We keep hearing the same thing from glass processors: they buy laminated glass in big sheets and still cut it by hand, scoring both faces, flipping the sheet and burning the film out with spirit. I want us to build them an automatic laminated glass cutting table, about 60 a year. One operator loads a sheet, types in a size and gets two separate pieces. The customers' own fitters look after it, so they must be able to buy spares anywhere, and changing a worn cutting tool mustn't mean taking the machine apart.

It has to take sheets up to 3700 x 2500, from 3+3 to 12+12 mm, and pieces down to 400 x 350. Cut sizes should be within 1 mm, and a tool pass across the widest sheet shouldn't take over 3 seconds. The working height is 900 mm, to match the loading tables they already have. It should fit in 7.5 x 6 m and stay under 1.6 m tall, so the operator can see across it. Aim for 3000 kg, because some of the floors are old. Nothing we ship may be wider than 2.4 m. They have 380 V three-phase, 15 kW at most, and air at 6 to 8 bar. Expect splinters everywhere and people walking round it, so it needs proper emergency stops and protection at the places that crush.

I'd like parts and labour to stay under 30,000 euros. We're a steel fabrication and sheet metal shop. We have no gantry mill, so we can't mill a 4 m weldment after welding, and the anodiser's bath stops at 2.2 m.

---

## What a laminated cut demands

Both plies must be scored on the same line and broken. Then the film between them has to be parted. The worst cases are:

- **Weight:** 3.7 x 2.5 m x 24 mm of glass is 555 kg, about 570 kg with film, or 5600 N. Spread over the sheet, that is 0.6 kPa.
- **Speed:** a centred 3700 sheet ends 1850 from the middle. Heads parked at 2100 have 250 mm to reach 2 m/s, which takes 2²/(2 x 0.25) = 8 m/s².
- **Straightness:** a blade has to run the whole cut inside an opened gap of a few millimetres.

## Where the glass moves and where the tools stay

| Choice | Alternative | Why it loses |
|---|---|---|
| Fixed bridge, glass moved on an air cushion | Gantry travelling over a fixed table | The lower wheel, breaker and heater would have to travel through the table |
| 3700 side along the bridge | 2500 side only | Shorter beams, but no cut along the sheet's long side |
| Warm the film, pull 2.5 mm, cut with a blade | Spirit and flame | This is the hand work the customer wants to end |
| Air cylinders for all short strokes, regulated where the force matters | Servo screws | At least nine more motors and drives against the cost aim |

The tables are 4000 wide, 1912 deep in front and 4060 behind. The rear table is bolted together from two halves 2000 wide, because a single 4 m table 4.06 deep could not be shipped. The stringers under the deck are also the air ducts, which saves separate pipework and its mass.

## Breaking without lifting the clamps

Two clamp bars hold the glass on either side of the cut. Each has four 63 bore cylinders: 4 x 3117 mm² x 0.6 MPa = 7.5 kN. A bar under the cut line, on four 100 bore cylinders, could push with 18.8 kN and throw both clamps open. Its pressure is therefore held to three quarters of theirs, 14.1 kN against 15.0. Two props carry most of this force from the breaker's beam to the floor.

With 7.05 kN on each side, 64 mm from the bar to the nearest pad's middle, and two plies sharing the moment, a 3700 cut sees about 10 MPa in 6+6 but only 2.6 MPa in 12+12. Pads 1.5 high over each breaker cylinder therefore start the crack at four points. The lower ply is broken from above by a roller on the upper carriage, pressed with up to 1.2 kN.

## Keeping a blade in a 2.5 mm gap

The blade is 0.6 thick, so it has (2.5 - 0.6)/2 = 0.95 mm of room on each side over the whole pass. Rail seats welded to a 4.7 m beam will not stay that straight, and we cannot mill them. We cast resin beds with a shoulder on the seats, against a ground master, and lay the rails on those.

The rear clamp hangs from the same beam as the upper rails. At 7.5 kN the 203 x 152 x 6.35 tube bows up 5WL³/384EI = 3.0 mm if its ends are taken as pinned. The anvil's beam, the same tube, can bow down as far. The blade reaches 6 mm below the glass and the film lies at least 3 above its underside, so 6 + 3 - 2 x 3.0 = 3 mm is left and it still cuts through.

Sixteen vacuum pads in front of the cut open the gap, fourteen of them covered by a centred 3700 sheet. Each grips about 8084 mm² x 0.06 MPa x 0.6 friction = 290 N. Two 63 bore cylinders push the beam with 3.7 kN, and an encoder stops it at the gap.

The heater is a 7.5 kW quartz tube that swings up under the cut. Its 3920 reflector grows 9 mm for 100 K, so it is fixed at one arm and slides on the other three.

## Drives against their loads

| Axis | Needs | Has |
|---|---|---|
| Carriage, about 15 kg | 15 x 8 = 120 N, plus wheel drag | 2.4 N m x 3 / 0.0212 m = 339 N, about 320 after losses |
| Carriage speed | 2.0 m/s | 3000 rpm / 3 on the pinion: 2.2 m/s |
| Most loaded carriage block, roller pressing | At most 1178 N x (231.6 + 72)/144 x (90 + 60)/120 = 3.1 kN | 17.8 kN |
| Scoring slide | 150 N | 491 mm² x 0.6 = 295 N |
| Positioning stop, about 36 kg | 72 N at 2 m/s² | 2.4 x 10 / 0.0306 = 785 N, about 710 after losses |

One shaft drives both of the stop's belts, so the stop beam stays square to the cut. Its 21 rollers are 170 apart, so even a 350 edge meets two.

## Materials and processes at 60 a year

Only the clamp bar, breaking bar and reflector, at 235 m or more of each a year, justify an extrusion die. Nothing else gets a mould or a die of its own at this volume.

| Pieces | Material | Process and what it asks |
|---|---|---|
| Table frames, bridge, beams | S235 tube and plate | Sawn, laser-cut, welded; galvanised shims take up the beams' length error |
| Housings, cabinet | DC01, 1.9 | Laser-cut, folded, powder-coated |
| Carriage plates | 6061-T6 | Laser-cut, register bored |
| Tool slides, heater arms | 6061-T6 | Milled |
| Clamp bars | 6061-T6 | Extrusion, sawn and drilled |
| Breaking bar | 6063-T6 | Extrusion, in two lengths of 1960 for the anodising bath |
| Reflector | 6063-T6 | Extrusion, in one length of 3920, polished |
| Anvil and separation plates | 6061-T6 | Laser-cut in lengths of 1990, anodised |
| Decks | Plywood, 25.4 | Routed; cheap, and takes the air holes directly |
| Surface | Felt, 3 | Cut from the roll, glued |
| Edge strips | Maple | Sawn and mitred |
| Panes | Acrylic, 6 | Laser-cut, with holes of 6 to 6.5 for M4 screws so that it can grow |
| Guide bushes | Phosphor bronze | Turned |
| Pad marks | 5052-H32, 0.76 | Laser-cut, painted yellow, glued |

Rails, racks, servos, reducers, cylinders, valves and blowers are catalogue parts that the customer's fitters can reorder. The heater tube is bought too, but in this machine's length.

## Leads, tubes and protection

The switchgear sits in a closed cabinet in the left console, with a filtered fan. Each carriage is fed by a drag chain in a trough behind its beam, and a tray under the bridge joins the two ends. Air units are on a plate in the right housing. Four emergency stops, a door switch and three light beams act on one safety relay. It dumps the air, drops the heater and blowers and brakes the servos. Check valves hold the clamps and breaker where they are. A finger caught under a clamp would then stay caught, so a blue push-button valve on the right housing's front, fed from before the dump valve, lifts both clamps for as long as it is pressed. Two shuttle valves keep its air from escaping through the dumped valve bank.

## Building and servicing it

1. Weld the bridge base and stand it on its feet.
2. Bolt in the breaker's beam, then fit the breaking bar, separation beam and heater.
3. Fit the lower beam with its carriage, the anvil, then the front and upper beams with their clamps.
4. Lower the housings over the columns and slide the electrical panel in through the left hatch.
5. Bring up the front table and the joined rear table, level them and tighten the ties, whose slots allow 6 mm up or down.

Both heads park in the right housing, behind a door of about 305 x 300. Wheels and blade are held by set screws and small screws and are changed there.

## Check against the brief

| Target | Verdict |
|---|---|
| 3700 x 2500 sheet | Size met: heads travel 4200 between their end positions. That the air cushion floats the full 570 kg is to be tested |
| 3+3 to 12+12 | Strokes fit: 37.6 of 40 mm is used on the thinnest glass. Breaking a full-length 12+12 is to be tested |
| 400 x 350 piece | To be tested: it must lie over a vacuum pad, and one pad's 290 N puts only 0.48 MPa on a 400 cut in 1.5 film. Only a 430 edge is sure to cover a pad anywhere, so sixteen yellow marks on the bridge's front, each as wide as its pad, show where the pads lie |
| Within 1 mm | To be tested in trial cuts |
| One operator | To be tested: the floating sheet is pushed against the stop by hand |
| Spares anywhere | Met for drives, guides, air and electrical parts; the heater tube, carriage rails and racks have to be ordered to length. A spare tube should ship with each machine, but isn't in the parts list yet |
| Splinters | To be tested: the lower rails hang under their beam, and the slots in the deck lie 50 beside the stop's rails |
| Pass under 3 s | Met: 4.2/2 + 2/8 = 2.35 s |
| 900 working height | Met: frame 871.6 + deck 25.4 + felt 3 = 900 |
| 7.5 x 6 m, under 1.6 m | Met as drawn: 6.60 x 5.32 m, 1.41 m; the light curtains still to come must keep within it |
| 3000 kg | Missed: estimated at 3400 kg, about nine tenths of it fixed frame, tables and housings. Question to the buyer: do the old floors carry that plus the glass on nineteen feet, with up to 14.1/2 = 7 kN more on each of the two props in breaking, or must thinner tube and decks take out 400 kg and cost stiffness? |
| Shipping width 2.4 m | Met: 2.09 m with a stop button fitted |
| 15 kW | Met: heater, servos and controls take about 7.5 + 3 x 0.75 + 0.24 = 10 kW, and the two 2.2 kW blowers stop before scoring |
| Air at 6 to 8 bar | Not shown at 6 bar: forces are worked at 6 bar in the cylinders, and on a 6 bar supply, filter and regulators take a little off them. The breaking and pulling forces that are left have to be worked out |
| Wheel and blade change | Done through the door without dismantling; the reach is to be tested, since the tools sit above the door's top edge |
| Emergency stops, crushing points | Stops fitted, their stopping times to be tested. Crushing points missed for fingers: they fit through the 34 mm slot in front, and flat on thin glass they can pass under the clamps' light beams, 32 above the felt. Before release, light curtains along the sides of both tables must stop the bridge before a hand gets from there to the clamps, at a distance set by those stopping times; the tables' far ends are 1.9 m off or more, out of arm's reach. The stop's blades, though, run to within 0.3 m of the rear end, which needs a curtain too, and under the decks a hand can reach the lower carriage from the sides and the stop's belts from the rear end, so sheets must close the frames there |
| 30,000 euros | Not costed: parts and labour have to be added up before release. Air cylinders, resin beds, plywood and plain tube serve it |

Other weak spots:

- A front piece under about 230 deep does not cover the pads and cannot be pulled. The stop comes no nearer than 230 behind the cut either.
- The pull on a 3700 cut in 1.5 film is at most 3700 N / 5550 mm² = 0.67 MPa, so the heating time has to be found by test. With the blowers off, the felt's drag under a front piece of up to 5.1 kN comes off that pull; whether the front blower must run meanwhile is still to be calculated.
- The valve that lifts the clamps is out of reach from most of their length, and from everywhere behind the bridge. Someone caught there needs a second person to press it, which one operator doesn't have: more such valves must be added along the front and behind the bridge.
- The model still lacks the light curtains along the tables and across the rear end, the sheets under the decks' sides and rear end, and the further valves that lift the clamps.

design.py (build123d, millimetres) builds the pieces and their assembly, and ends with product, the parts list, where each made piece names the folder of its shop programs. Its other words: bodies: what moves as one, the first standing still; joins: how the copies of a body hold; joints: a tree, each at 0 in the pose drawn; stops: copies that meet at the end of a range; loops: pins that close a linkage; couples: gears, screws, belts and cables; cables: drawn only; order: each copy with the way it comes from, and how far; show: about six seconds of the product at work; carries: the load of its use; yearly: how many are made in a year; spec: the ratings, loads, sizes and flows of such a product; drives: what moves each axis; tools: tool points with their payload. Part 1 of 6:

FILE: design.py
"""CNC-3826 laminated glass cutting table: a fixed cutting bridge between two air-float tables.

x runs along the bridge, y is the feed direction with y = 0 on the cut line, z is up.
"""
import math
from collections import defaultdict
from contextlib import contextmanager
from functools import cache

from build123d import *


UP, DOWN, LEFT, RIGHT, FRONT, BACK = (0, 0, 1), (0, 0, -1), (-1, 0, 0), (1, 0, 0), (0, -1, 0), (0, 1, 0)
ON_BASE, UNDER_TOP = (Align.CENTER, Align.CENTER, Align.MIN), (Align.CENTER, Align.CENTER, Align.MAX)
SIDES = (-1, 1)


def grid(xs, ys, *rest):
    return [(x, y, *rest) for x in xs for y in ys]


def both(*values):
    return sorted(s * v for v in values for s in SIDES)


def row(count, pitch, middle=0):
    return [middle + (k - (count - 1) / 2) * pitch for k in range(count)]


def box_tube(w, h, wall):
    return {"type": "box", "w": w, "h": h, "wall": wall, "r": 2 * wall}


def flat_bar(w, h):
    return {"type": "rect", "w": w, "h": h}


# ---------------------------------------------------------------- stock and threads
SKIN, T3, T5, T6, T10, T13, T16, T19 = 1.9, 3.04, 4.76, 6.35, 9.53, 12.7, 15.88, 19.05  # sheet and plate
PITCH = {3: 0.5, 4: 0.7, 5: 0.8, 6: 1, 8: 1.25, 10: 1.5, 12: 1.75, 16: 2, 20: 2.5}
CLEAR = {3: 3.4, 4: 4.5, 5: 5.5, 6: 6.6, 8: 9, 10: 11, 12: 13.5, 16: 17.5, 20: 22}
HEAD = {3: 5.5, 4: 7, 5: 8.5, 6: 10, 8: 13, 10: 16}  # ISO 4762
THIN_NUT = {4: (7, 2.2), 8: (13, 4), 12: (18, 6), 16: (24, 8), 20: (30, 10)}  # ISO 4035: across flats, height
SUNK_HEAD = 2.24  # ISO 10642: head over thread diameter
PILOT = {2.9: 2.3, 4.2: 3.3}  # for tapping screws
WASHER, LARGE_WASHER = {5: (5.3, 10, 1), 10: (10.5, 20, 2)}, {4: (4.3, 12, 1), 5: (5.3, 15, 1)}  # ISO 7089, ISO 7093
G14, G14_PITCH = 13.16, 1.337  # G1/4 pipe thread
SHAFT = {"type": "round", "d": 19.05}

# ---------------------------------------------------------------- tables
WORK_Z, FELT, BOARD = 900, 3, 25.4
HALF, GLASS = 2000, 13  # half the tables' width; a usual laminate, of 6.4 to 25.5
DEEP = 127  # height of all frame tubes
TOP_W, RAIL_W, LEG_W = 63.5, 88.9, 127
TOP_TUBE, RAIL_TUBE, LEG_TUBE = box_tube(TOP_W, DEEP, 2.5), box_tube(RAIL_W, DEEP, 2.5), box_tube(RAIL_W, LEG_W, 3)
STRINGER_TUBE, HEADER_TUBE = box_tube(38.1, DEEP, 1.5), box_tube(DEEP, DEEP, 2)  # they carry the air too
SEAM_TUBE, SEAM_LINE = box_tube(76.2, DEEP, 1.5), 20  # under a seam, with a row of nozzles and screws for each board
FRAME_TOP = WORK_Z - FELT - BOARD
FRAME_LOW = FRAME_TOP - DEEP
BEARER_LOW = FRAME_LOW - DEEP
FRONT_FRAME, REAR_FRAME = (-2200, -288), (340, 4400)
FRONT_PITCH, REAR_PITCH, LEG_X = 1530, 1650, HALF - LEG_W / 2
FRONT_LEGS = [FRONT_FRAME[0] + 62 + RAIL_W / 2 + k * FRONT_PITCH for k in range(2)]
FRONT_SOLE, REAR_SOLE = 60, 115  # underside of the legs' foot plates
FRONT_RAIL_Z, REAR_RAIL_Z = 80, 135  # underside of the lower rails
FRONT_POSTS = (95, -1600)
CROSS_L = 2 * (HALF - LEG_W)
BLOWER_RAIL_X, REAR_POST_X = 1010, 110
# The rear table travels as two halves, 2000 wide, which are bolted together down its middle
JOINT_FLANGE, JOINT_WINDOW, JOINT_BOLTS = (200, DEEP), (70, 105), grid(both(82), both(40))
END_FLANGE, END_FLANGE_BOLTS = (110, 108), [(87, 40), (87, -86), (TOP_W / 2, -86)]  # inward from the outer face, and down from the tube's middle
STRINGER_PITCH = 360
STRINGERS = row(10, STRINGER_PITCH)  # under the felt's seams and between them
FRONT_STRINGER_Y = (FRONT_FRAME[0] + TOP_W, FRONT_FRAME[1] - TOP_W)
REAR_STRINGER_Y = (REAR_FRAME[0] + TOP_W, 4160)
HEADER_L, HEADER_PORT, HEADER_PORTS, STRINGER_NOZZLE = 3340, 25, row(3, 35), 10
STRIP = {"type": "rect", "w": 30, "h": FELT + BOARD, "r": 3}
DECK_HALF, SEAM = HALF - STRIP["w"], 3
FRONT_DECK = (FRONT_FRAME[0] + STRIP["w"], -285)  # a finger's 25 from the opened separation beam
# The anvil laps onto rests on the rear table, which props the lower beam against the clamp and keeps the deck flush
ANVIL_REST, ANVIL_REST_L, ANVIL_BACK = flat_bar(25.4, T13), 60, 371
REAR_DECK = (ANVIL_BACK + 2, REAR_FRAME[1] - STRIP["w"])
FRONT_PANEL_L, REAR_PANEL_L = FRONT_DECK[1] - FRONT_DECK[0], (REAR_DECK[1] - REAR_DECK[0] - SEAM) / 2
FRONT_PANEL_Y, REAR_PANEL_YS = sum(FRONT_DECK) / 2, row(2, REAR_PANEL_L + SEAM, sum(REAR_DECK) / 2)
SEAMS = STRINGERS[2::2]
FRONT_LINES = sorted([x for x in STRINGERS if x not in SEAMS] + [x + u for x in SEAMS for u in both(SEAM_LINE)])
TRACK_X, BLADE_OFF = 3 * STRINGER_PITCH, 50  # splinters fall through the slots clear of the stop's rails
SLOT_X, SLOT_W = TRACK_X + BLADE_OFF, 18  # slots for the stop's blades
LEFT_PANEL, RIGHT_PANEL = (-DECK_HALF, SEAMS[0] - SEAM / 2), (SEAMS[-1] + SEAM / 2, DECK_HALF)
MIDDLE_PANELS = [(a + SEAM / 2, b - SEAM / 2) for a, b in zip(SEAMS, SEAMS[1:])]
RIGHT_FELT = (MIDDLE_PANELS[-1][0], DECK_HALF)  # covers two panels
INNER_PANEL, OUTER_PANEL = (SEAM / 2, SLOT_X - SLOT_W / 2), (SLOT_X + SLOT_W / 2, DECK_HALF)
AIR_HOLE, FELT_HOLE, AIR_PITCH = 5, 8, 155
FRONT_AIR, REAR_AIR = row(12, AIR_PITCH), row(10, AIR_PITCH)
FRONT_FIX, REAR_FIX, DECK_SINK, DECK_BORE = row(3, 800), row(3, 770), 7, 10
SIDE_STRIP_L = FRONT_DECK[1] - FRONT_FRAME[0]
DUCT_TUBE, DUCT_X = box_tube(RAIL_W, 31.75, 1.5), (-1790, 1803)
DUCT_Y, DUCT_Z = FRONT_LEGS[1], FRONT_RAIL_Z + DEEP + DUCT_TUBE["h"] / 2
FOOT_THREAD, FOOT_H = 20, 150

# ---------------------------------------------------------------- blowers
BLOWER_AT = (1715, -1519, 531)  # middle of the inlet, under the front table
REAR_BLOWER_SHIFT = (0, 2850, 0)
SCROLL = [(-162, -70), (-179, 5), (-129, 118), (0, 172), (134, 142), (215, 25), (203, -148), (98, -260), (-46, -288)]
SCROLL_W, SCROLL_WALL, INLET_R, IMPELLER_R = 177.8, 2, 102, 150
OUTLET_X, OUTLET_H = -240, 203.2
OUTLET_Z = SCROLL[-1][1] + OUTLET_H / 2
OUTLET_TUBE, OUTLET_BOX_L, OUTLET_RIM = box_tube(SCROLL_W, OUTLET_H, 3), 350, 25
OUTLET_BOLTS = grid(both(SCROLL_W / 2 + 12), row(3, OUTLET_H / 2 + 12))
GUARD_LOOPS, GUARD_LOOP_R = range(60, 360, 90), INLET_R + 14
MOTOR_H, MOTOR_A, MOTOR_B, MOTOR_C, MOTOR_FOOT, MOTOR_D, MOTOR_L = 90, 140, 125, 56, 11, 174, 283  # IEC 90L
MOTOR_FEET = grid(both(MOTOR_A / 2), both(MOTOR_B / 2))
MOTOR_Y = SCROLL_W + 45  # behind its shaft seal
STAND_Y = MOTOR_Y + MOTOR_C + MOTOR_B / 2
STAND_TUBE, STAND_BAR_Z, STAND_LEGS = box_tube(38.1, 38.1, 2), 160, (100, 90)
STAND_TOP = BLOWER_AT[2] - MOTOR_H
STAND_BAR_X = (BLOWER_RAIL_X + TOP_W / 2, HALF - RAIL_W)
SPIGOT, SPIGOT_L, SPIGOT_XS = {"type": "tube", "d": 101.6, "wall": 2}, 45, (1385, 1215)  # for 4 inch hose
SPIGOT_HOLE, SPIGOT_CIRCLE = 40, 25  # three holes feed each spigot
HOSE_D, HOSE_WALL, HOSE_RIB, HOSE_RIB_PITCH, HOSE_BEND, HOSE_CUFF = 104.5, 1.5, 113, 9, 115, 50
HOSE_RUN, HOSE_RISE = 435, BEARER_LOW - BLOWER_AT[2] - OUTLET_Z
HEADER_Y = BLOWER_AT[1] - HOSE_RUN
# The hoses' corners in y and z, from the outlet box: one dips and enters the header from below, one from behind.
LONG_HOSE = [(0, 0), (-100, 0), (-285, -185), (-HOSE_RUN, 185), (-HOSE_RUN, HOSE_RISE)]
SHORT_HOSE = [(0, 0), (-170, 0), (-170, HOSE_RISE + DEEP / 2), (DEEP / 2 - HOSE_RUN, HOSE_RISE + DEEP / 2)]
REEL_AT, REEL_R = (1530, 300), 180  # x and z of the air hose reel behind the last cross rail
REEL_BOLTS = grid(both(40), [REAR_RAIL_Z + DEEP / 2 - REEL_AT[1]])

# ---------------------------------------------------------------- bridge frame
BEAM_HALF, THROAT, UPPER_LOW = HALF + 340, 130, 980  # half length; from the cut line to the beams; underside of the upper beams
FRONT_BEAM, MAIN_BEAM = box_tube(101.6, 203.2, 4.76), box_tube(203.2, 152.4, 6.35)
FASCIA_Y = -THROAT - FRONT_BEAM["w"]
FRONT_BEAM_Y, MAIN_Y, MAIN_BACK = -THROAT - FRONT_BEAM["w"] / 2, THROAT + MAIN_BEAM["w"] / 2, THROAT + MAIN_BEAM["w"]
FASCIA_Z, FASCIA_TOP = UPPER_LOW + FRONT_BEAM["h"] / 2, UPPER_LOW + FRONT_BEAM["h"]
ANVIL_LOW = WORK_Z - FELT - T13
UPPER_Z, LOWER_Z = UPPER_LOW + MAIN_BEAM["h"] / 2, ANVIL_LOW - MAIN_BEAM["h"] / 2  # the rear beams
HOUSING_FRONT, HOUSING_BACK, HOUSING_X, HOUSING_TOP, BASE_Z = -410, 400, HALF + 5, 1412, 130
BASE_TUBE, SILL_TUBE, SILL_X = box_tube(RAIL_W, DEEP, 4), box_tube(101.6, DEEP, 4), BEAM_HALF
BASE_Y, BASE_TOP = (HOUSING_FRONT + 4, HOUSING_BACK - SKIN), BASE_Z + DEEP
FLOOR_X, BASE_FEET = (HOUSING_X, 2490), grid([SILL_X], row(2, 700, sum(BASE_Y) / 2))
BASE_SOLE, PROP_XS = BASE_Z - T6 - T19, both(800)  # two props take the breaking force to the floor
SHIM = SKIN
COLUMN_X, COLUMN_FRONT, COLUMN_TOP = BEAM_HALF + T16 + SHIM, -290, 1215
COLUMN_WINDOWS = [(-60, 340, 320, 610), (-60, 60, 680, 1150), (-240, -110, 680, 890)]
# Light beams from column to column: before the front clamp, behind the rear clamp, and where the stop runs in under the upper beam
LIGHT_BEAMS, SWITCH_L, SWITCH_HOLE = [(-175, 932), (180, 932), (386, 968)], 55, 12.5
FRONT_FLANGE_BOLTS, FRONT_FLANGE_DOWELS = grid(both(75), row(4, 56)), [(-75, 0), (75, 0)]
MAIN_FLANGE_BOLTS, MAIN_FLANGE_DOWELS = grid(both(124), row(3, 58)) + grid(both(55), [115]), [(-124, 100), (124, 100)]
FRONT_FLANGE, MAIN_FLANGE = (-97, 97, -112, 112, 10), (-146, 146, -86, 150, 10)
FLANGE_HOLE, DOWEL = 60, 12
TIE_L = BASE_Y[0] - FRONT_LEGS[1] - RAIL_W / 2
REAR_LEGS = [BASE_Y[1] + TIE_L + RAIL_W / 2 + k * REAR_PITCH for k in range(3)]
REEL_Y = REAR_LEGS[2] + RAIL_W / 2 + T10
TIE_X, TIE_Z, UPPER_TIE_Z, TIE_FLANGE, TIE_PAD, TIE_BOLTS = LEG_X, BASE_Z + DEEP / 2, 500, (126, 150), (126, 106), grid(both(48), both(40))
TIE_PLAY, TIE_EARTH = 6, (-48, 0)  # slots let the tables be levelled flush, up or down
REAR_WALL_SCREWS = [(2060, 200), (2230, 200), (COLUMN_X + T19 / 2, 700), (COLUMN_X + T19 / 2, 1100)]
CLEAT, CLEAT_L, CLEAT_Y, CLEAT_HOLE = {"type": "angle", "w": 38.1, "h": 38.1, "wall": 4.76}, 60, BASE_Y[0] + RAIL_W / 2, 24
GUARD_ANGLE, GUARD_Y = {"type": "angle", "w": 44.45, "h": 44.45, "wall": 4.76}, FASCIA_Y + 16
GUARD_STRIP, GUARD_SCREWS, GUARD_Z = flat_bar(19.05, 6.35), row(16, 246, 80), 944
GUARD_HOLE = 5.5  # room under the M4 heads for the long row of holes to stray
PANE, PANE_Y, PANE_SCREWS, PANE_SCREW_Z = 6, FASCIA_Y + 20, row(5, 450), 23
PANE_HOLE, COVER_HOLE = 6.5, 7.5  # room for the acrylic to grow, and for the welded housings to stray
REAR_PANE_TOP, PANE_RAIL, PANE_RAIL_SCREW = 1370, {"type": "angle", "w": 31.75, "h": 31.75, "wall": 3.175}, 18
PANE_POSTS = row(3, HALF - T6 / 2)
RATING_PLATE, RATING_AT = (255, 148, 0.76), (770, 1080)
TROUGH, TROUGH_HALF = {"type": "channel", "w": 57.15, "h": 38.1, "wall": 4}, BEAM_HALF - 10
TRAY_Y, TRAY_Z = MAIN_BACK + (TROUGH["w"] - 38.1) / 2 - TROUGH["w"] / 2, 280
TROUGH_Y, UPPER_TROUGH_Z, TROUGH_POSTS = MAIN_BACK + TROUGH["w"] / 2, 1000, row(3, 2110)

# ---------------------------------------------------------------- carriages
# Profile rails: rail width, height and waist; its screws, their pitch and counterbore; block height, width, length, holes, thread and its depth.
RAIL_20 = dict(w=20, h=17.5, waist=14.6, screw=5, pitch=120, sink=8.5, top=30, wide=44, long=77.5, holes=(36, 32), thread=5, deep=6)  # every second screw
RAIL_25 = dict(w=23, h=22, waist=16.6, screw=6, pitch=60, sink=9, top=40, wide=48, long=84, holes=(35, 35), thread=6, deep=8)
RAIL_12 = dict(w=12, h=8, waist=10, screw=3, pitch=25, sink=4.5, top=13, wide=27, long=45.4, holes=(20, 20), thread=3, deep=3.5)
SEAT, RAIL_L, RAIL_GAUGE, BLOCK_X = flat_bar(31.75, T10), 4620, 72, 60
BED, SHOULDER = T13 - T10, 3
RAIL_SCREWS = row(38, RAIL_20["pitch"])
SEAT_RISE = MAIN_BEAM["h"] / 2 + SEAT["h"] + BED  # from a main beam's middle to its rail beds
MODULE, PINION_TEETH, HELIX = 2, 20, 19.53
PINION_R = round(MODULE * PINION_TEETH / 2 / math.cos(math.radians(HELIX)), 2)
RACK_W, RACK_H, RACK_TEETH, RACK_SCREWS = 18, 20, 342, row(9, 250)
RACK_L = round(RACK_TEETH * math.pi * MODULE / math.cos(math.radians(HELIX)), 1)  # whole teeth, so that two lengths butt in step
RACK_Y = PINION_R + 0.1 + RACK_W / 2  # the backlash is set within the screws' clearance
HOME, OVERRUN = HALF + 100, 70  # the carriages park in the right housing, this far short of their buffers
CARRIAGE_HALF, CARRIAGE_BACK, PLATE_LOW = 130, 103, RAIL_20["top"]
PLATE_TOP = PLATE_LOW + T16
CARRIAGE_RATIO, STOP_RATIO = 3, 10
SERVO_SIDE, SERVO_L, SERVO_PILOT, SERVO_SHAFT, SERVO_CIRCLE, SERVO_FLANGE = 80, 105, 70, 19, 90, 8  # 80 mm servo flange
REDUCER_L, REDUCER_PILOT, REDUCER_CIRCLE, REDUCER_SHAFT, REDUCER_NOSE, REDUCER_SHOULDER, KEY = 90, 60, 70, 20, 42, 18.5, 6
HUB_SCREW = (17, 7, 76)
SERVO_BOLTS, REDUCER_BOLTS = [grid(both(c / math.sqrt(8)), both(c / math.sqrt(8))) for c in (SERVO_CIRCLE, REDUCER_CIRCLE)]
SWITCHES, SWITCH_Y, DOG, DOG_L = (-94, 94, 118), -28, flat_bar(19.05, T19), 70  # two limits, and home
DOG_X, BUFFER_L = HOME + SWITCHES[2] + DOG_L / 2, BEAM_HALF - HOME - OVERRUN - CARRIAGE_HALF
LEAD_HOLE = (30 - CARRIAGE_HALF, -112)
CHAIN_BOLTS, CHAIN_Y = grid(both(15), [CARRIAGE_BACK - 12]), TROUGH_Y - MAIN_Y
CHAIN_LOOP = UPPER_Z + SEAT_RISE + PLATE_TOP - UPPER_TROUGH_Z
LOWER_TROUGH_Z = LOWER_Z - SEAT_RISE - PLATE_TOP - T3 - CHAIN_LOOP
# ISO 21287 cylinders by bore: side, length without stroke, hole pitch and thread, rod, its neck, thread and pitch, stud (0: tapped), flow control on its M5 or G1/8 port.
COMPACT = {25: dict(side=39.5, dead=39, holes=26, thread=5, rod=10, neck=6, kk=8, pitch=1.25, stud=16, port=(10, 20)),
           50: dict(side=65.5, dead=45, holes=46.5, thread=8, rod=16, neck=8, kk=12, pitch=1.25, stud=22, port=(13, 27)),
           63: dict(side=75.5, dead=49, holes=56.5, thread=8, rod=16, neck=8, kk=10, pitch=1.5, stud=0, port=(13, 27))}
SCORE_X, ROLLER_X, BLADE_X, FINDER_X = 0, 90, -65, -112  # along the upper head
UPPER_AXIS, LOWER_AXIS = -MAIN_Y, 81 - MAIN_Y  # the slides' axes, from the middle of the beam
TOOL_STROKE, LOWER_STROKE, SLIDE_BACK, SLIDE_FRONT, SLIDE_W = 40, 20, 20, 12, 31.75
TOOL_PLATE_OFF = SLIDE_BACK + RAIL_12["top"]
# Depths are measured from the carriage plate toward the glass.
UPPER_GAP, LOWER_GAP = 44, 17  # from the felt to the drawn-back wheels; both have stroke to spare on any glass
UPPER_TIP, LOWER_TIP = UPPER_Z + SEAT_RISE + PLATE_LOW - WORK_Z - UPPER_GAP, WORK_Z - LOWER_GAP - (LOWER_Z - SEAT_RISE - PLATE_LOW)
HEAD_L, SHANK, SHANK_L, WHEEL, ECCENTRIC = 34, 12, 22, (5.6, 1.08), 1  # turning the eccentric shanks lines the wheels up
ROLLER_TIP, SCORE_SEAT, HOLDER_SEAT = UPPER_TIP + 4, UPPER_TIP - HEAD_L, UPPER_TIP - HEAD_L - 18  # the blade's holder stays above 12 + 12 glass
SLIDE_TOP, ROLLER_SLIDE_TOP, LOWER_SLIDE_TOP, ARM_H = 91, 101, 71, 26
UPPER_BLOCK, LOWER_BLOCK, MINI_RAIL_L = 135, 105, 100
UPPER_RAIL, LOWER_RAIL = UPPER_BLOCK + TOOL_STROKE / 2, LOWER_BLOCK + TOOL_STROKE / 2
UPPER_PLATE_BOLTS, LOWER_PLATE_BOLTS, LOWER_PLATE_HALF = (-110, -33, 35, 110), (-35, 0, 35), 50
ROLLER_R, ROLLER_W, ROLLER_PIN, ROLLER_BUSH, FORK_GAP = 30, 21, 10, (12, 20), 22
ROLLER_PIN_HOLE = ROLLER_PIN - 0.03
FINDER_BOLTS = grid([FINDER_X], (170, 195))
BLADE_T, BLADE_SEAT, BLADE_TIP, BLADE_SCREW = 0.6, 8, 62, 17  # from the slide's end
FILM_GAP, SHANK_FLAT = 2.5, (12, 5)  # the flat's length, and its distance from the axis
BLADE_Y = -FILM_GAP / 2  # only the front piece moves, so the gap's middle lies before the cut line

# ---------------------------------------------------------------- clamps, breaker, separation beam, heater
STATIONS, GUIDE_X = row(4, 1000), 90
BAR_HALF, THROAT_GAP = HALF - 40, 50
CLAMP_Y, CLAMP_STROKE, CLAMP_PAD = 90, 50, (25, 5)  # a pad under each edge of the bar, so that the cylinders push between them
CLAMP_W, CLAMP_H, CLAMP_FLANGE, CLAMP_WEB = 76.2, 44.45, 10, 20
CLAMP_SIDE = [(CLAMP_W / 2, CLAMP_H / 2), (CLAMP_W / 2, CLAMP_H / 2 - CLAMP_FLANGE), (CLAMP_WEB / 2, CLAMP_H / 2 - CLAMP_FLANGE)]
CLAMP_BAR = {"type": "polygon", "outline": [(s * y, t * z) for s, t in ((1, 1), (1, -1), (-1, -1), (-1, 1)) for y, z in CLAMP_SIDE[::s * t]][::-1]}
CLAMP_LOW = WORK_Z + CLAMP_STROKE + CLAMP_PAD[1]
CLAMP_TOP = CLAMP_LOW + CLAMP_H
BRACKET_Z = CLAMP_TOP + COMPACT[63]["neck"] + COMPACT[63]["dead"] + CLAMP_STROKE
GUIDE_D, GUIDE_L, BUSH_D, BUSH_L, BUSH_FLANGE, BUSH_LEAD = 16, 170, 25, 46, (32, 4), 0.5
SEP_TUBE, SEP_Y, SEP_HALF, SEP_STROKE, SEP_FRONT = box_tube(76.2, DEEP, 6.35), -198, HALF - 20, 20, -240
SEP_LOW, SEP_BLOCK_Y, SEP_RAIL_L, SEP_PAD_Y = ANVIL_LOW - DEEP, -125, 140, (-226, -95)
SEP_RAIL_Y, STOOL = SEP_BLOCK_Y - SEP_STROKE, flat_bar(38.1, 50.8)
STOOL_TOP = SEP_LOW - T13 - RAIL_25["top"]
STATION_TOP = STOOL_TOP - BED - STOOL["h"]
BREAKER_TOP = STATION_TOP - T19
BREAKER_Z = BREAKER_TOP - FRONT_BEAM["h"] / 2
STATION_PLATE = (-65, 120, -218, 58)
SEP_CYLINDERS, SEP_CYLINDER_Z, SEP_UPRIGHT = both(950), 695, (90, 160)
SEP_LUG_Y = -THROAT - COMPACT[63]["dead"] - SEP_STROKE - COMPACT[63]["neck"]
PLATE_L = HALF - 10  # anvil and separation plates, two to the bridge
SUCTION_XS, SUCTION, PLATE_SCREWS = row(8, 250), (180, 55), row(4, 500)
PAD_MARK, PAD_MARK_Z = (SUCTION[0], 12, RATING_PLATE[2]), 998  # on the front beam, under the rating plate; a piece must reach past both ends of one
SEP_SCREW_YS, ANVIL_SCREW_YS = row(2, 40, SEP_Y), row(2, 124, MAIN_Y)
GAP_SENSOR_X, GAP_SENSOR_Y, GAP_SCALE, LUG_LOW = SEP_CYLINDERS[0], -211, (10, 40, 3), SEP_CYLINDER_Z - 40
GAP_SENSOR_BOLTS = grid(both(22), [GAP_SENSOR_Y])
BREAK_STROKE, BREAK_LIFT, LIFT_BAR = 100, 10, flat_bar(38.1, 63.5)
# Nuts on the guide rods stop the bar; they are set for the glass, up to the full lift.
BREAK_SET, STOP_ROD_L, STOP_ROD_THREAD = 2, 190, 45
BREAK_TRAVEL = BREAK_STROKE - BREAK_LIFT + BREAK_SET
BREAK_BAR = {"type": "polygon", "outline": [(-19, 0), (19, 0), (19, 8), (7, 8), (5, 10), (5, 44), (3, 50), (-3, 50), (-5, 44), (-5, 10), (-7, 8), (-19, 8)]}
CREST_Z, STARTER = WORK_Z + BREAK_LIFT - BREAK_STROKE, (80, 6, 1.5)  # a pad over each cylinder starts the crack in thick glass
LIFT_TOP = CREST_Z - 50
LIFT_LOW, LIFT_EARTH, BREAK_SCREWS = LIFT_TOP - LIFT_BAR["h"], 60 - BAR_HALF, grid(row(8, BAR_HALF / 4), both(13))
BIG = dict(side=112, body=238, cap=48, holes=89, thread=10, nose=(55, 38), rod=25, neck=51, kk=20, pitch=1.5, stud=40)  # ISO 15552, bore 100
HEATER_AXIS, HEATER_SWING, HUB_R, CROSS_PIN = (-42, 740), 60, 17, 6
# The reflector is screwed to one arm; at the others its T-slot slides on a shoulder screw, so that it can grow by 9.
REFLECTOR_SEAT, REFLECTOR_LIP, REFLECTOR_FLOOR, SLIDE_SCREW = 98, 2, 8.2, (7, 2.5, 11, 2.7)  # DIN 923 M5: shoulder and head
REFLECTOR_SIDE = [(6, 5.7), (6, REFLECTOR_LIP), (3.7, REFLECTOR_LIP), (3.7, 0), (17.5, 0), (17.5, REFLECTOR_LIP), (8.5, REFLECTOR_LIP), (8.5, 6.2), (10.8, 6.2), (15.3, 12.2), (17, 20), (17.5, 30),
                  (15.5, 30), (15, 20.3), (13.4, 13), (9.8, REFLECTOR_FLOOR)]
REFLECTOR = {"type": "polygon", "outline": REFLECTOR_SIDE + [(-y, z) for y, z in REFLECTOR_SIDE[::-1]]}
TUBE_W, TUBE_H, TUBE_Z, CLIP_T, CLIP_XS = 23, 11, 20, 0.8, row(5, 900)
CUT_OUT_X, CUT_OUT_SCREWS, REFLECTOR_EARTH = 80 - BAR_HALF, both(12), 14 - BAR_HALF
HEATER_BLOCKS = [x + GUIDE_X for x in STATIONS]
DRY_BUSH = (22, 25, 1.5, 18)  # outside, flange, flange thickness, length
HEATER_ARMS = [x + math.copysign(T19 / 2 + DRY_BUSH[2] + 0.3 + T16 / 2, x) for x in HEATER_BLOCKS]
FIXED_ARM, SLIDING_ARMS = HEATER_ARMS[1], HEATER_ARMS[:1] + HEATER_ARMS[2:]
HEATER_SHAFT_X, CRANKS, CRANK_R, CRANK_ANGLE = (-1455, 1635), both(1220), 50, 180 - HEATER_SWING / 2
ROUND = dict(barrel=26.5, cap=30, pivot=126, neck=28, stud=22, eye=12, wide=15.6, pin=8, stroke=50, reach=78)  # ISO 6432, bore 25
ROD_EYE, EYE_WASHER = dict(pin=10, wide=14, d=28, long=43), (10.2, 16, 0.8)  # ISO 8139, M10 x 1.25
CRANK_PIN = (HEATER_AXIS[0] - CRANK_R * math.cos(math.radians(HEATER_SWING / 2)), HEATER_AXIS[1] - CRANK_R * math.sin(math.radians(HEATER_SWING / 2)))
PIVOT_Z, PIVOT_L = CRANK_PIN[1] - ROUND["pivot"] - ROUND["reach"], 16

# ---------------------------------------------------------------- positioning stop
STOP_RANGE, STOP_OVERRUN, STOP_Y, STOP_REACH, SADDLE_HALF = (230, 3700), 20, 1485, 380, 100
STOP_ENDS = [y + s * STOP_OVERRUN for s, y in zip(SIDES, STOP_RANGE)]
TRACK_TUBE, STOP_BUFFER_L = box_tube(50.8, 50.8, 5), 15
TRACK_Y = [y + STOP_REACH + s * (SADDLE_HALF + STOP_BUFFER_L) for s, y in zip(SIDES, STOP_ENDS)]
STOP_LIMITS = [y + STOP_REACH + s * (SADDLE_HALF + 6) for s, y in zip(SIDES, STOP_RANGE)]
STOP_SWITCH_X, STOP_SWITCHES = -TRACK_X - 42, (STOP_LIMITS[0], STOP_LIMITS[0] + 120, STOP_LIMITS[1])  # limit, home, limit; they sense the left saddle
STOP_RAIL_L, STOP_RAIL_SCREWS = 3720, row(31, RAIL_20["pitch"])
TRACK_TOP = FRAME_LOW + TRACK_TUBE["h"]
SADDLE_LOW = TRACK_TOP + RAIL_20["top"]
SADDLE_TOP, STOP_SWITCH_TOP, SWITCH_TAB_Z = SADDLE_LOW + T10, SADDLE_LOW - 2, TRACK_TOP - 16
BELT_OFF, BELT_W, BELT_T, BELT_PITCH, PULLEY_TEETH, PULLEY_R, PULLEY_W = 62, 20, 3, 8, 24, 30, 28  # HTD 8M; the radius is that over the teeth
BELT_CLAMP, BELT_CLAMP_BOLTS, BELT_RISE = (52, 84, 16), grid(both(18), both(30)), 8
BELT_X, BELT_Z, IDLER_Y, DRIVE_Y = TRACK_X - BELT_OFF, SADDLE_TOP + BELT_RISE - PULLEY_R, 450, 4262
STOP_BEAM, STOP_BEAM_HALF, STOP_BEAM_Z, STOP_ROLLERS, STOP_ROLLER_R = flat_bar(101.6, 25.4), 1750, 930, row(21, 170), 20  # the smallest piece, 350, meets two rollers
STOP_BEAM_Y, STOP_BEAM_BOLTS = 52, (24, 80)  # behind the rollers' face
PILLOW = dict(high=33.3, long=127, wide=38, bolts=95, foot=14, set=17.5)  # UCP204-12
PILLOW_XS = both(BELT_X - 45, BELT_X - 295)  # a pair at each pulley, their collars inward
COUPLING_D, COUPLING_L, COUPLING_HUB = 55, 78, 30
COUPLING_X = -BELT_X - 22 - COUPLING_L
STOP_SHAFT_X, STOP_MOUNT_X = (COUPLING_X + COUPLING_L - COUPLING_HUB, BELT_X + 35), COUPLING_X - REDUCER_SHOULDER
STOP_PINS = (STOP_SHAFT_X[0] + COUPLING_HUB / 2, -BELT_X + 22, BELT_X - 22)
REAR_INSIDE = REAR_FRAME[1] - TOP_W

# ---------------------------------------------------------------- housings
BEND_R, SEAM_Z, SEAM_GAP, CHEEK_LOW, CHEEK_BACK = SKIN, 503, 1.5, BASE_TOP + 5, FASCIA_Y - 1.4
RIGHT_X, BULGE_X, BULGE_Y, BULGE_LOW, LEFT_X = 2500, 2602, 40, 150, -2690
SHELL_LOW, OUT_R = SEAM_Z + SEAM_GAP, BEND_R + SKIN
# Folded sheets: the corners of their outer face, each with its radius there; the metal lies to the left.
RIGHT_FACE = [(-226, HOUSING_TOP, OUT_R), (-328, 1175, OUT_R), (-364, 955, BEND_R), (HOUSING_FRONT, 915, OUT_R)]
CHEEK_EDGE = [(CHEEK_BACK, CHEEK_LOW), (CHEEK_BACK, FASCIA_TOP + 3), (PANE_Y + 20, FASCIA_TOP + 3), (PANE_Y + 20, HOUSING_TOP)]
RIGHT_FRONT_PATH = [(BULGE_Y, HOUSING_TOP), *RIGHT_FACE, (HOUSING_FRONT, SHELL_LOW)]
RIGHT_SKIRT_PATH = [(HOUSING_X + SKIN, HOUSING_FRONT), (RIGHT_X, HOUSING_FRONT, OUT_R), (RIGHT_X, BULGE_Y)]
RIGHT_REAR_PATH = [(RIGHT_X - SKIN, BULGE_Y), (BULGE_X, BULGE_Y, OUT_R), (BULGE_X, HOUSING_BACK, OUT_R), (HOUSING_X, HOUSING_BACK)]
LEDGE_Y, LEDGE_LOW, LEDGE_TOP, CONSOLE_R, CONSOLE_FOOT = -595, 897, 940, 770, -533
CONSOLE_CURVE = [(-238, HOUSING_TOP, OUT_R), (-468, 1219, CONSOLE_R)]
# The console's flat face, its desk and the lip over the ledge lie sunk between the curved cheeks.
FACE_FOOT, DESK_EDGE = (-440, 1010, BEND_R), (-518, 976, OUT_R)
CONSOLE_PATH = [(HOUSING_BACK - SKIN, HOUSING_TOP), CONSOLE_CURVE[0], FACE_FOOT, DESK_EDGE, (DESK_EDGE[0], LEDGE_TOP + 10)]
LEDGE_PATH = [(CONSOLE_FOOT + 35, LEDGE_TOP), (LEDGE_Y, LEDGE_TOP, OUT_R), (LEDGE_Y, LEDGE_LOW + SKIN)]
LEFT_FRONT_PATH = [(LEDGE_Y, LEDGE_LOW), (HOUSING_FRONT, LEDGE_LOW, BEND_R), (HOUSING_FRONT, BASE_Z)]
LEFT_FACE = [*CONSOLE_CURVE, (CONSOLE_FOOT, LEDGE_TOP), (LEDGE_Y, LEDGE_TOP, OUT_R), (LEDGE_Y, LEDGE_LOW), (HOUSING_FRONT, LEDGE_LOW, BEND_R)]
RIGHT_W, LEFT_W = RIGHT_X - HOUSING_X - 2 * SKIN, -HOUSING_X - LEFT_X - 2 * SKIN
DOORWAY, DOOR_GAP, HINGE_OFF, HINGE_ZS, HANDLE_AT, HANDLE_PITCH = (2066, 2376, 558, 864), 2.5, 7, (610, 810), (2339, 712), 80
# A coded magnet on the door and its switch on the housing face each other across the door's gap, each on two weld studs
DOOR_SWITCH, DOOR_SWITCH_Z, DOOR_STUDS, WELD_STUD = (26, 36, 13), 780, grid([19], both(11)), (4, 20)
SIGHT_SLOT, SIGHT_LAP = (-145, -60, 745, 1230), 22
SIGHT_SCREWS = grid((SIGHT_SLOT[0] - 10, SIGHT_SLOT[1] + 10), (SIGHT_SLOT[2] - 10, SIGHT_SLOT[3] + 10))
FACE_SCREW = (2040, 18)  # x, and down the right housing's top slope
RELEASE = (2369, 90)  # x, and down the slope below it: the hand valve that lifts the clamps
SCREEN_X, SCREEN_W, SCREEN_H, SCREEN_DOWN, SCREEN_DEPTH, SCREEN_T = (LEFT_X - HOUSING_X) / 2, 430, 260, 228, 45, 30
SCREEN_BOLTS, SCREEN_LEAD = grid(both(37.5), both(37.5)), (-150, -60)  # VESA 75
BUTTON_XS, BUTTON_DOWN, BUTTON_HOLE = row(5, 76, -2295), 42, 22.3
HATCH, HATCH_LAP = (-185, 355, 450, 1340), 20
HATCH_SCREWS, HATCH_EARTH = grid((HATCH[0] - 10, HATCH[1] + 10), row(4, 280, 895)), (-120, 500)
HATCH_VENTS = grid(row(2, 140, -30), [1250])
FAN_AT, FAN_BOLTS, FILTER_T = (200, 540), grid(both(52.5), both(52.5)), 10  # 120 mm fan
LEFT_STOP_AT, RIGHT_STOP_AT, ISOLATOR_AT, GLAND_AT, AIR_INLET_AT = (-390, 1000), (2520, 1000), (-2560, 900), (-2560, 330), (2520, 330)
HOUSING_EARTH = (2460, 420)
STATION_BOX, STATION_YS = (68, 68, 53), (-1950, 2100)  # emergency stops on the tables' left side

# ---------------------------------------------------------------- controls
# A wall and a floor, welded into the console's housing, close the switchgear in.
CABINET_X, CABINET_FRONT, CABINET_LOW = -2400, -210, 290
CABINET_PATH = [(LEFT_X + SKIN, CABINET_FRONT), (CABINET_X, CABINET_FRONT, OUT_R), (CABINET_X, HOUSING_BACK - SKIN)]
ENTRY_AT, ENTRY_CUT, ENTRY_RIM, ENTRY_YS, ENTRY_ROWS = (120, 390), (204, 60), 15, row(10, 20), {4: 18, 6: 2, 12: -16}  # rows by the largest cable
ENTRY_SCREWS, CONSOLE_GLAND_AT, GLAND_HOLE = grid(both(90), both(38)), (-2560, 1060), 32.3  # M32 gland
PANEL, PANEL_STANDOFF = (-180, 350, 480, 1330), 20
PANEL_X = CABINET_X - SKIN - PANEL_STANDOFF - T3  # its outer face
PANEL_BOLTS = grid((-162, 332), (560, 1290))
PANEL_EARTH, FRAME_EARTH, EARTH_LUG = (PANEL[1] - 50, PANEL[2] + 30), (-181, 340), (5.3, 12, 1)
DIN_L, DIN_Y, DIN_ZS, DIN_H, DIN_BOLTS = 520, 85, (1030, 830, 690), 7.5, both(250)
DRIVE_SIZE, DRIVE_AT = (60, 170, 160), grid(row(3, 85, -25), [1220])
PCB, PCB_AT, PCB_BOLTS, PCB_RISE = (150, 80, 1.6), (210, 1220), grid(both(70), both(35)), 10
# The valve plate keeps below and beside the doorway, through which the parked heads are reached.
VALVE_PLATE = [(2085, 270, 4), (2490, 270, 4), (2490, 900, 4), (2340, 900, 4), (2340, 552, 10), (2085, 552, 4)]
VALVE_WINDOWS = [(2100, 2332, 399, 429), (2400, 2470, 402, 432)]
# Air units on the valve plate: x and z of the middle, width, height, depth.
AIR_UNITS = {"Filter regulator": [(2425, 790)], "Dump valve": [(2354, 490)], "Oil tank": [(2440, 560)], "Valve bank": [(2215, 490)], "Pressure regulator": grid(row(6, 48, 2232), [335]), "Vacuum ejector": [(2445, 335)]}
AIR_SIZES = {"Filter regulator": (60, 170, 70), "Dump valve": (45, 80, 70), "Oil tank": (100, 180, 90), "Valve bank": (220, 80, 70), "Pressure regulator": (45, 90, 50), "Vacuum ejector": (60, 90, 60)}
EAR, EAR_T = 9, 3  # from a unit's edge to its screws; thickness of its back plate


# ================================================================ features that many pieces share
def at(origin, z=UP, x=None):
    return Plane(origin, x_dir=x, z_dir=z).location


def lay(origin, x, y):
    return at(origin, Vector(x).cross(Vector(y)), x)


def middle(span):
    return (span[0] + span[1]) / 2


def length(span):
    return span[1] - span[0]


def moved(points, dx=0, dy=0):
    return [(x + dx, y + dy) for x, y in points]


def lifted(points, z):
    return [(x, y, z) for x, y in points]


def square(pitch):
    return grid(both(pitch / 2), both(pitch / 2))


def block_holes(rail):
    return grid(both(rail["holes"][0] / 2), both(rail["holes"][1] / 2))


def ears(size):
    return [(0, s * (size[1] / 2 + EAR)) for s in SIDES]


def section(stock):
    """A stock section across X, w along Y and h along Z."""
    kind = stock["type"]
    with BuildSketch(Plane.YZ) as shape:
        if kind == "box":
            RectangleRounded(stock["w"], stock["h"], stock["r"])
            RectangleRounded(stock["w"] - 2 * stock["wall"], stock["h"] - 2 * stock["wall"], stock["r"] - stock["wall"], mode=Mode.SUBTRACT)
        elif kind == "rect":
            RectangleRounded(stock["w"], stock["h"], stock["r"]) if "r" in stock else Rectangle(stock["w"], stock["h"])
        elif kind in ("round", "tube"):
            Circle(stock["d"] / 2)
            if kind == "tube":
                Circle(stock["d"] / 2 - stock["wall"], mode=Mode.SUBTRACT)
        elif kind == "angle":
            Rectangle(stock["w"], stock["wall"], align=Align.MIN)
            Rectangle(stock["wall"], stock["h"], align=Align.MIN)
        elif kind == "channel":
            Rectangle(stock["w"], stock["h"], align=(Align.CENTER, Align.MIN))
            with Locations((0, stock["wall"])):
                Rectangle(stock["w"] - 2 * stock["wall"], stock["h"], align=(Align.CENTER, Align.MIN), mode=Mode.SUBTRACT)
        else:
            Polygon(*stock["outline"], align=None)
    return shape.sketch


def corners(path):
    """For each corner with a radius: where its arc begins and ends, its centre, and the turn in degrees, left positive."""
    found = []
    for a, b, c in zip(path, path[1:], path[2:]):
        come, go = (Vector(b[:2]) - Vector(a[:2])).normalized(), (Vector(c[:2]) - Vector(b[:2])).normalized()
        turn = math.atan2(come.cross(go).Z, come.dot(go))
        setback = b[2] * math.tan(abs(turn) / 2)
        start = Vector(b[:2]) - come * setback
        found.append((start, Vector(b[:2]) + go * setback, start + Vector(-come.Y, come.X) * math.copysign(b[2], turn), math.degrees(turn)))
    return found


def folded(path):
    """The section of a folded sheet."""
    bends = corners(path)
    ends = [Vector(path[0]), *[p for start, end, _, _ in bends for p in (start, end)], Vector(path[-1])]
    lefts = [Vector(a.Y - b.Y, b.X - a.X).normalized() for a, b in zip(ends[::2], ends[1::2])]
    with BuildSketch() as shape:
        with BuildLine():
            for off in (0, SKIN):
                for a, b, left in zip(ends[::2], ends[1::2], lefts):
                    Line(a + left * off, b + left * off)
                for (start, end, _, _), before, after in zip(bends, lefts, lefts[1:]):
                    TangentArc(start + before * off, end + after * off, tangent=(before.Y, -before.X))
            Line(ends[0], ends[0] + lefts[0] * SKIN)
            Line(ends[-1], ends[-1] + lefts[-1] * SKIN)
        make_face()
    return shape.sketch


def outline(points, plane=Plane.XY):
    """A polygon; a third number rounds its corner."""
    turning = sum(a[0] * b[1] - a[1] * b[0] for a, b in zip(points, points[1:] + points[:1]))
    with BuildSketch(plane) as shape:
        Polygon(*[p[:2] for p in (points if turning > 0 else points[::-1])], align=None)
        for p in points:
            if len(p) > 2:
                fillet(shape.vertices().sort_by_distance(p[:2])[0], p[2])
    return shape.sketch


def panel(x0, x1, y0, y1, r=0, plane=Plane.XY):
    with BuildSketch(plane) as shape:
        with Locations(((x0 + x1) / 2, (y0 + y1) / 2)):
            RectangleRounded(x1 - x0, y1 - y0, r) if r else Rectangle(x1 - x0, y1 - y0)
    return shape.sketch


def block(x0, x1, y0, y1, z0, z1, mode=Mode.ADD):
    with Locations(((x0 + x1) / 2, (y0 + y1) / 2, (z0 + z1) / 2)):
        Box(x1 - x0, y1 - y0, z1 - z0, mode=mode)


def boss(spots, d, height, way=UP, mode=Mode.ADD):
    with Locations(*[at(p, way) for p in spots]):
        Cylinder(d / 2, height, align=ON_BASE, mode=mode)


def drill(spots, d, depth, way=UP):
    boss(spots, d, depth, way, Mode.SUBTRACT)


def tap(spots, d, depth, way=UP, pitch=None):
    """A blind thread, its core hole three pitches deeper."""
    pitch = pitch or PITCH[d]
    drill(spots, d, depth, way)
    drill(spots, round(d - pitch, 1), depth + 3 * pitch, way)


def counterbore(spots, thread, depth, sink, way=UP):
    drill(spots, CLEAR[thread], depth, way)
    drill(spots, HEAD[thread] + (1 if thread < 8 else 1.5), sink, way)


def countersink(spots, thread, depth, face=UP):
    with Locations(*[at(p, face) for p in spots]):
        CounterSinkHole(CLEAR[thread] / 2, SUNK_HEAD * thread / 2, depth, 90)


def mitre(axis_length, ends=SIDES):
    """Cuts a bar along X at 45 degrees, long side toward +Y."""
    for s in ends:
        split(bisect_by=Plane((s * axis_length / 2, 0, 0), z_dir=(-s, 1, 0)))


def sawn(stock, long):
    with BuildPart() as bar:
        extrude(section(stock), amount=long / 2, both=True)
    return bar.part


def mitred(stock, outside):
    with BuildPart() as bar:
        extrude(section(stock), amount=outside / 2 + 1, both=True)
        mitre(outside - stock["w"])
    return bar.part


def sawn_from(stock, start, end):
    with BuildPart() as bar:
        extrude(section(stock).moved(Pos(start, 0, 0)), amount=end - start)
    return bar.part


def half_mitred(stock, start):
    """From the table's middle to its corner."""
    with BuildPart() as bar:
        add(sawn_from(stock, start, HALF + 1))
        mitre(2 * HALF - stock["w"], [1])
    return bar.part


def end_cap(tube):
    """A plate welded over a tube's end, half a wall inside its outline."""
    w, h = (tube["w"] - tube["wall"]) / 2, (tube["h"] - tube["wall"]) / 2
    with BuildPart() as cap:
        extrude(panel(-w, w, -h, h, tube["r"]), amount=T3)
    return cap.part


def spigot_holes(x):
    return [(x + SPIGOT_CIRCLE * math.sin(a), SPIGOT_CIRCLE * math.cos(a)) for a in (0, math.tau / 3, -math.tau / 3)]


def outward(angle):
    return Vector(math.cos(math.radians(angle)), math.sin(math.radians(angle)))


# ================================================================ table frames
def make_front_leg():
    return sawn(LEG_TUBE, FRAME_LOW - FRONT_SOLE - T19)


def make_rear_leg():
    return sawn(LEG_TUBE, FRAME_LOW - REAR_SOLE - T19)


def make_front_post():
    return sawn(TOP_TUBE, BEARER_LOW - FRONT_RAIL_Z - DEEP)


def make_rear_post():
    return sawn(TOP_TUBE, BEARER_LOW - REAR_RAIL_Z - DEEP)


def make_foot_plate():
    x, y = (LEG_W - LEG_TUBE["wall"]) / 2, (RAIL_W - LEG_TUBE["wall"]) / 2
    with BuildPart() as plate:
        extrude(panel(-x, x, -y, y, LEG_TUBE["r"]), amount=T19)
        drill([(0, 0)], FOOT_THREAD, T19)
    return plate.part


def make_cross_rail():
    with BuildPart() as rail:
        extrude(section(RAIL_TUBE), amount=CROSS_L / 2, both=True)
        drill([(0, 0, -DEEP / 2)], CLEAR[FOOT_THREAD], RAIL_TUBE["wall"])  # vents the tube
    return rail.part


def make_half_rail():
    with BuildPart() as rail:
        add(sawn_from(RAIL_TUBE, T6, CROSS_L / 2))
        drill([(REAR_POST_X, 0, -DEEP / 2)], CLEAR[FOOT_THREAD], RAIL_TUBE["wall"])  # clears a middle foot
    return rail.part


def make_joint_flange():
    (w, h), (inner_w, inner_h) = JOINT_FLANGE, JOINT_WINDOW
    with BuildPart() as flange:
        extrude(panel(-w / 2, w / 2, -h / 2, h / 2, 3), amount=T6)
        extrude(panel(-inner_w / 2, inner_w / 2, -inner_h / 2, inner_h / 2, 8), amount=T6, mode=Mode.SUBTRACT)
        drill(JOINT_BOLTS, CLEAR[10], T6)
    return flange.part


def make_end_flange():
    with BuildPart() as flange:
        extrude(panel(0, END_FLANGE[0], -END_FLANGE[1], DEEP / 2, 3), amount=T6)
        drill(END_FLANGE_BOLTS + [(TOP_W / 2, 0)], CLEAR[10], T6)
    return flange.part


def make_anvil_rest():
    return sawn(ANVIL_REST, ANVIL_REST_L)


def make_station_pad():
    w, h = STATION_BOX[0] / 2, STATION_BOX[1] / 2 + 2 * EAR
    with BuildPart() as pad:
        extrude(panel(-w, w, -h, h, 3), amount=T6)
        drill(ears(STATION_BOX), 4, T6)
    return pad.part


def make_reel_pad():
    with BuildPart() as pad:
        extrude(panel(-60, 60, REEL_BOLTS[0][1] - 25, REEL_BOLTS[0][1] + 55, 4), amount=T10)
        drill(REEL_BOLTS, 6, T10)
    return pad.part


def make_front_side_rail():
    return sawn(RAIL_TUBE, FRONT_PITCH - RAIL_W)


def make_rear_side_rail():
    return sawn(RAIL_TUBE, REAR_PITCH - RAIL_W)


def make_front_blower_rail():
    return sawn(TOP_TUBE, FRONT_PITCH - RAIL_W)


def make_rear_blower_rail():
    return sawn(TOP_TUBE, REAR_PITCH - RAIL_W)


def make_end_tube():
    return mitred(TOP_TUBE, 2 * HALF)


def make_half_end_tube():
    return half_mitred(TOP_TUBE, T6)


def make_front_side_tube():
    return mitred(TOP_TUBE, length(FRONT_FRAME))

def make_rear_side_tube():
    return mitred(TOP_TUBE, length(REAR_FRAME))


def stringer(stock, lines, span, panel_ys, air, fix, header_y):
    wall = stock["wall"]
    with BuildPart() as tube:
        extrude(section(stock), amount=length(span) / 2, both=True)
        drill(grid([y + k - middle(span) for y in panel_ys for k in air], lines, DEEP / 2), STRINGER_NOZZLE, wall, DOWN)
        drill(grid([y + k - middle(span) for y in panel_ys for k in fix], lines, DEEP / 2), PILOT[4.2], wall, DOWN)
        drill([(header_y + y - middle(span), 0, -DEEP / 2) for y in HEADER_PORTS], HEADER_PORT, wall)
    return tube.part


def make_front_stringer():
    return stringer(STRINGER_TUBE, [0], FRONT_STRINGER_Y, [FRONT_PANEL_Y], FRONT_AIR, FRONT_FIX, HEADER_Y)


def make_seam_stringer():
    return stringer(SEAM_TUBE, both(SEAM_LINE), FRONT_STRINGER_Y, [FRONT_PANEL_Y], FRONT_AIR, FRONT_FIX, HEADER_Y)


def make_rear_stringer():
    return stringer(STRINGER_TUBE, [0], REAR_STRINGER_Y, REAR_PANEL_YS, REAR_AIR, REAR_FIX, HEADER_Y + REAR_BLOWER_SHIFT[1])


def make_stringer_cap():
    return end_cap(STRINGER_TUBE)


def header(start, fed=True):
    wall = HEADER_TUBE["wall"]
    with BuildPart() as tube:
        add(sawn_from(HEADER_TUBE, start, HEADER_L / 2))
        drill(grid([x for x in STRINGERS if x > start], HEADER_PORTS, DEEP / 2), HEADER_PORT, wall, DOWN)
        if fed:
            drill(lifted(spigot_holes(SPIGOT_XS[0]), -DEEP / 2), SPIGOT_HOLE, wall)
            drill([(x, DEEP / 2, z) for x, z in spigot_holes(SPIGOT_XS[1])], SPIGOT_HOLE, wall, FRONT)
    return tube.part


def make_air_header():
    return header(-HEADER_L / 2)


def make_right_header():
    return header(T6)


def make_left_header():
    return header(T6, fed=False)


def make_header_cap():
    return end_cap(HEADER_TUBE)


def make_hose_spigot():
    return sawn(SPIGOT, SPIGOT_L)


def make_cable_duct():
    return sawn(DUCT_TUBE, length(DUCT_X))


def make_lower_tie():
    return sawn(TOP_TUBE, TIE_L - T13 - T16)


def make_upper_tie():
    return sawn(TOP_TUBE, FASCIA_Y - FRONT_LEGS[1] - RAIL_W / 2 - T13 - T16)


def make_tie_flange():
    w, h = TIE_FLANGE
    with BuildPart() as flange:
        extrude(panel(-w / 2, w / 2, -h / 2, h / 2, 6), amount=T13)
        with BuildSketch():
            with Locations(*TIE_BOLTS):
                SlotCenterToCenter(2 * TIE_PLAY, CLEAR[10], rotation=90)
        extrude(amount=T13, mode=Mode.SUBTRACT)
        drill([(0, 0)], CLEAR[10], T13)
        drill([TIE_EARTH], 5, T13)
    return flange.part


def make_tie_pad():
    w, h = TIE_PAD
    with BuildPart() as pad:
        extrude(panel(-w / 2, w / 2, -h / 2, h / 2, 6), amount=T16)
        drill(TIE_BOLTS, 10, T16)
    return pad.part


# ================================================================ decks
def lines_under(span, lines):
    """The rows of nozzles and screws under a panel, from its middle."""
    return [x - middle(span) for x in lines if span[0] < x < span[1]]


def deck(span, long, lines, air, fix):
    with BuildPart() as board:
        Box(length(span), long, BOARD, align=ON_BASE)
        drill(grid(lines_under(span, lines), air), AIR_HOLE, BOARD)
        drill(grid(lines_under(span, lines), fix), 5, BOARD)
        drill(grid(lines_under(span, lines), fix, BOARD), DECK_BORE, DECK_SINK, DOWN)
    return board.part


def felt(span, long, lines, air, fix=()):
    """fix: the screws that it leaves free, where a deck comes off for the stop's drive."""
    with BuildPart() as cloth:
        Box(length(span), long, FELT, align=ON_BASE)
        drill(grid(lines_under(span, lines), air), FELT_HOLE, FELT)
        if fix:
            drill(grid(lines_under(span, lines), fix), DECK_BORE, FELT)
    return cloth.part


def make_left_deck():
    return deck(LEFT_PANEL, FRONT_PANEL_L, FRONT_LINES, FRONT_AIR, FRONT_FIX)


def make_middle_deck():
    return deck(MIDDLE_PANELS[0], FRONT_PANEL_L, FRONT_LINES, FRONT_AIR, FRONT_FIX)


def make_right_deck():
    return deck(RIGHT_PANEL, FRONT_PANEL_L, FRONT_LINES, FRONT_AIR, FRONT_FIX)


def make_inner_deck():
    return deck(INNER_PANEL, REAR_PANEL_L, STRINGERS, REAR_AIR, REAR_FIX)


def make_outer_deck():
    return deck(OUTER_PANEL, REAR_PANEL_L, STRINGERS, REAR_AIR, REAR_FIX)


def make_left_felt():
    return felt(LEFT_PANEL, FRONT_PANEL_L, FRONT_LINES, FRONT_AIR)


def make_middle_felt():
    return felt(MIDDLE_PANELS[0], FRONT_PANEL_L, FRONT_LINES, FRONT_AIR)


def make_right_felt():
    return felt(RIGHT_FELT, FRONT_PANEL_L, FRONT_LINES, FRONT_AIR)


def make_inner_felt():
    return felt(INNER_PANEL, REAR_PANEL_L, STRINGERS, REAR_AIR, REAR_FIX)


def make_outer_felt():
    return felt(OUTER_PANEL, REAR_PANEL_L, STRINGERS, REAR_AIR, REAR_FIX)


def make_end_strip():
    return mitred(STRIP, 2 * HALF)


def make_half_end_strip():
    return half_mitred(STRIP, 0.5)


def make_side_strip():
    axis = SIDE_STRIP_L - STRIP["w"] / 2
    with BuildPart() as strip:
        extrude(section(STRIP), amount=-axis / 2)
        extrude(section(STRIP), amount=axis / 2 + STRIP["w"])
        mitre(axis, [1])
    return strip.part


def make_plain_strip():
    return sawn(STRIP, REAR_FRAME[1] - REAR_DECK[0] - SIDE_STRIP_L)


# ================================================================ blower stand and outlet box
def make_stand_bar():
    return sawn(STAND_TUBE, length(STAND_BAR_X))


def make_stand_leg():
    return sawn(STAND_TUBE, STAND_TOP - T6 - STAND_BAR_Z - STAND_TUBE["h"])


def make_stand_rail():
    return sawn(STAND_TUBE, 2 * STAND_LEGS[1] - STAND_TUBE["w"])


def make_stand_plate():
    x, y = (v + STAND_TUBE["w"] / 2 for v in STAND_LEGS)
    with BuildPart() as plate:
        extrude(panel(-x, x, -y, y, 4), amount=T6)
        drill(MOTOR_FEET, CLEAR[8], T6)
    return plate.part


def make_outlet_box():
    box_x = BLOWER_AT[0] + OUTLET_X - T6 - OUTLET_BOX_L / 2
    with BuildPart() as box:
        extrude(section(OUTLET_TUBE), amount=OUTLET_BOX_L / 2, both=True)
        drill([(u, -SCROLL_W / 2, v) for x in SPIGOT_XS for u, v in spigot_holes(x - box_x)], SPIGOT_HOLE, OUTLET_TUBE["wall"], BACK)
    return box.part


def make_outlet_cap():
    return end_cap(OUTLET_TUBE)


def make_outlet_flange():
    w, h, wall = SCROLL_W / 2, OUTLET_H / 2, OUTLET_TUBE["wall"]
    with BuildPart() as flange:
        extrude(panel(-w - OUTLET_RIM, w + OUTLET_RIM, -h - OUTLET_RIM, h + OUTLET_RIM, 4), amount=T6)
        extrude(panel(wall - w, w - wall, wall - h, h - wall, wall), amount=T6, mode=Mode.SUBTRACT)
        drill(OUTLET_BOLTS, 6, T6)
    return flange.part


# ================================================================ bridge base and beams
def make_sill():
    with BuildPart() as sill:
        extrude(section(SILL_TUBE), amount=length(BASE_Y) / 2, both=True)
        drill([(y - middle(BASE_Y), SILL_X - x, -DEEP / 2) for x, y in BASE_FEET], CLEAR[FOOT_THREAD], SILL_TUBE["wall"])
    return sill.part
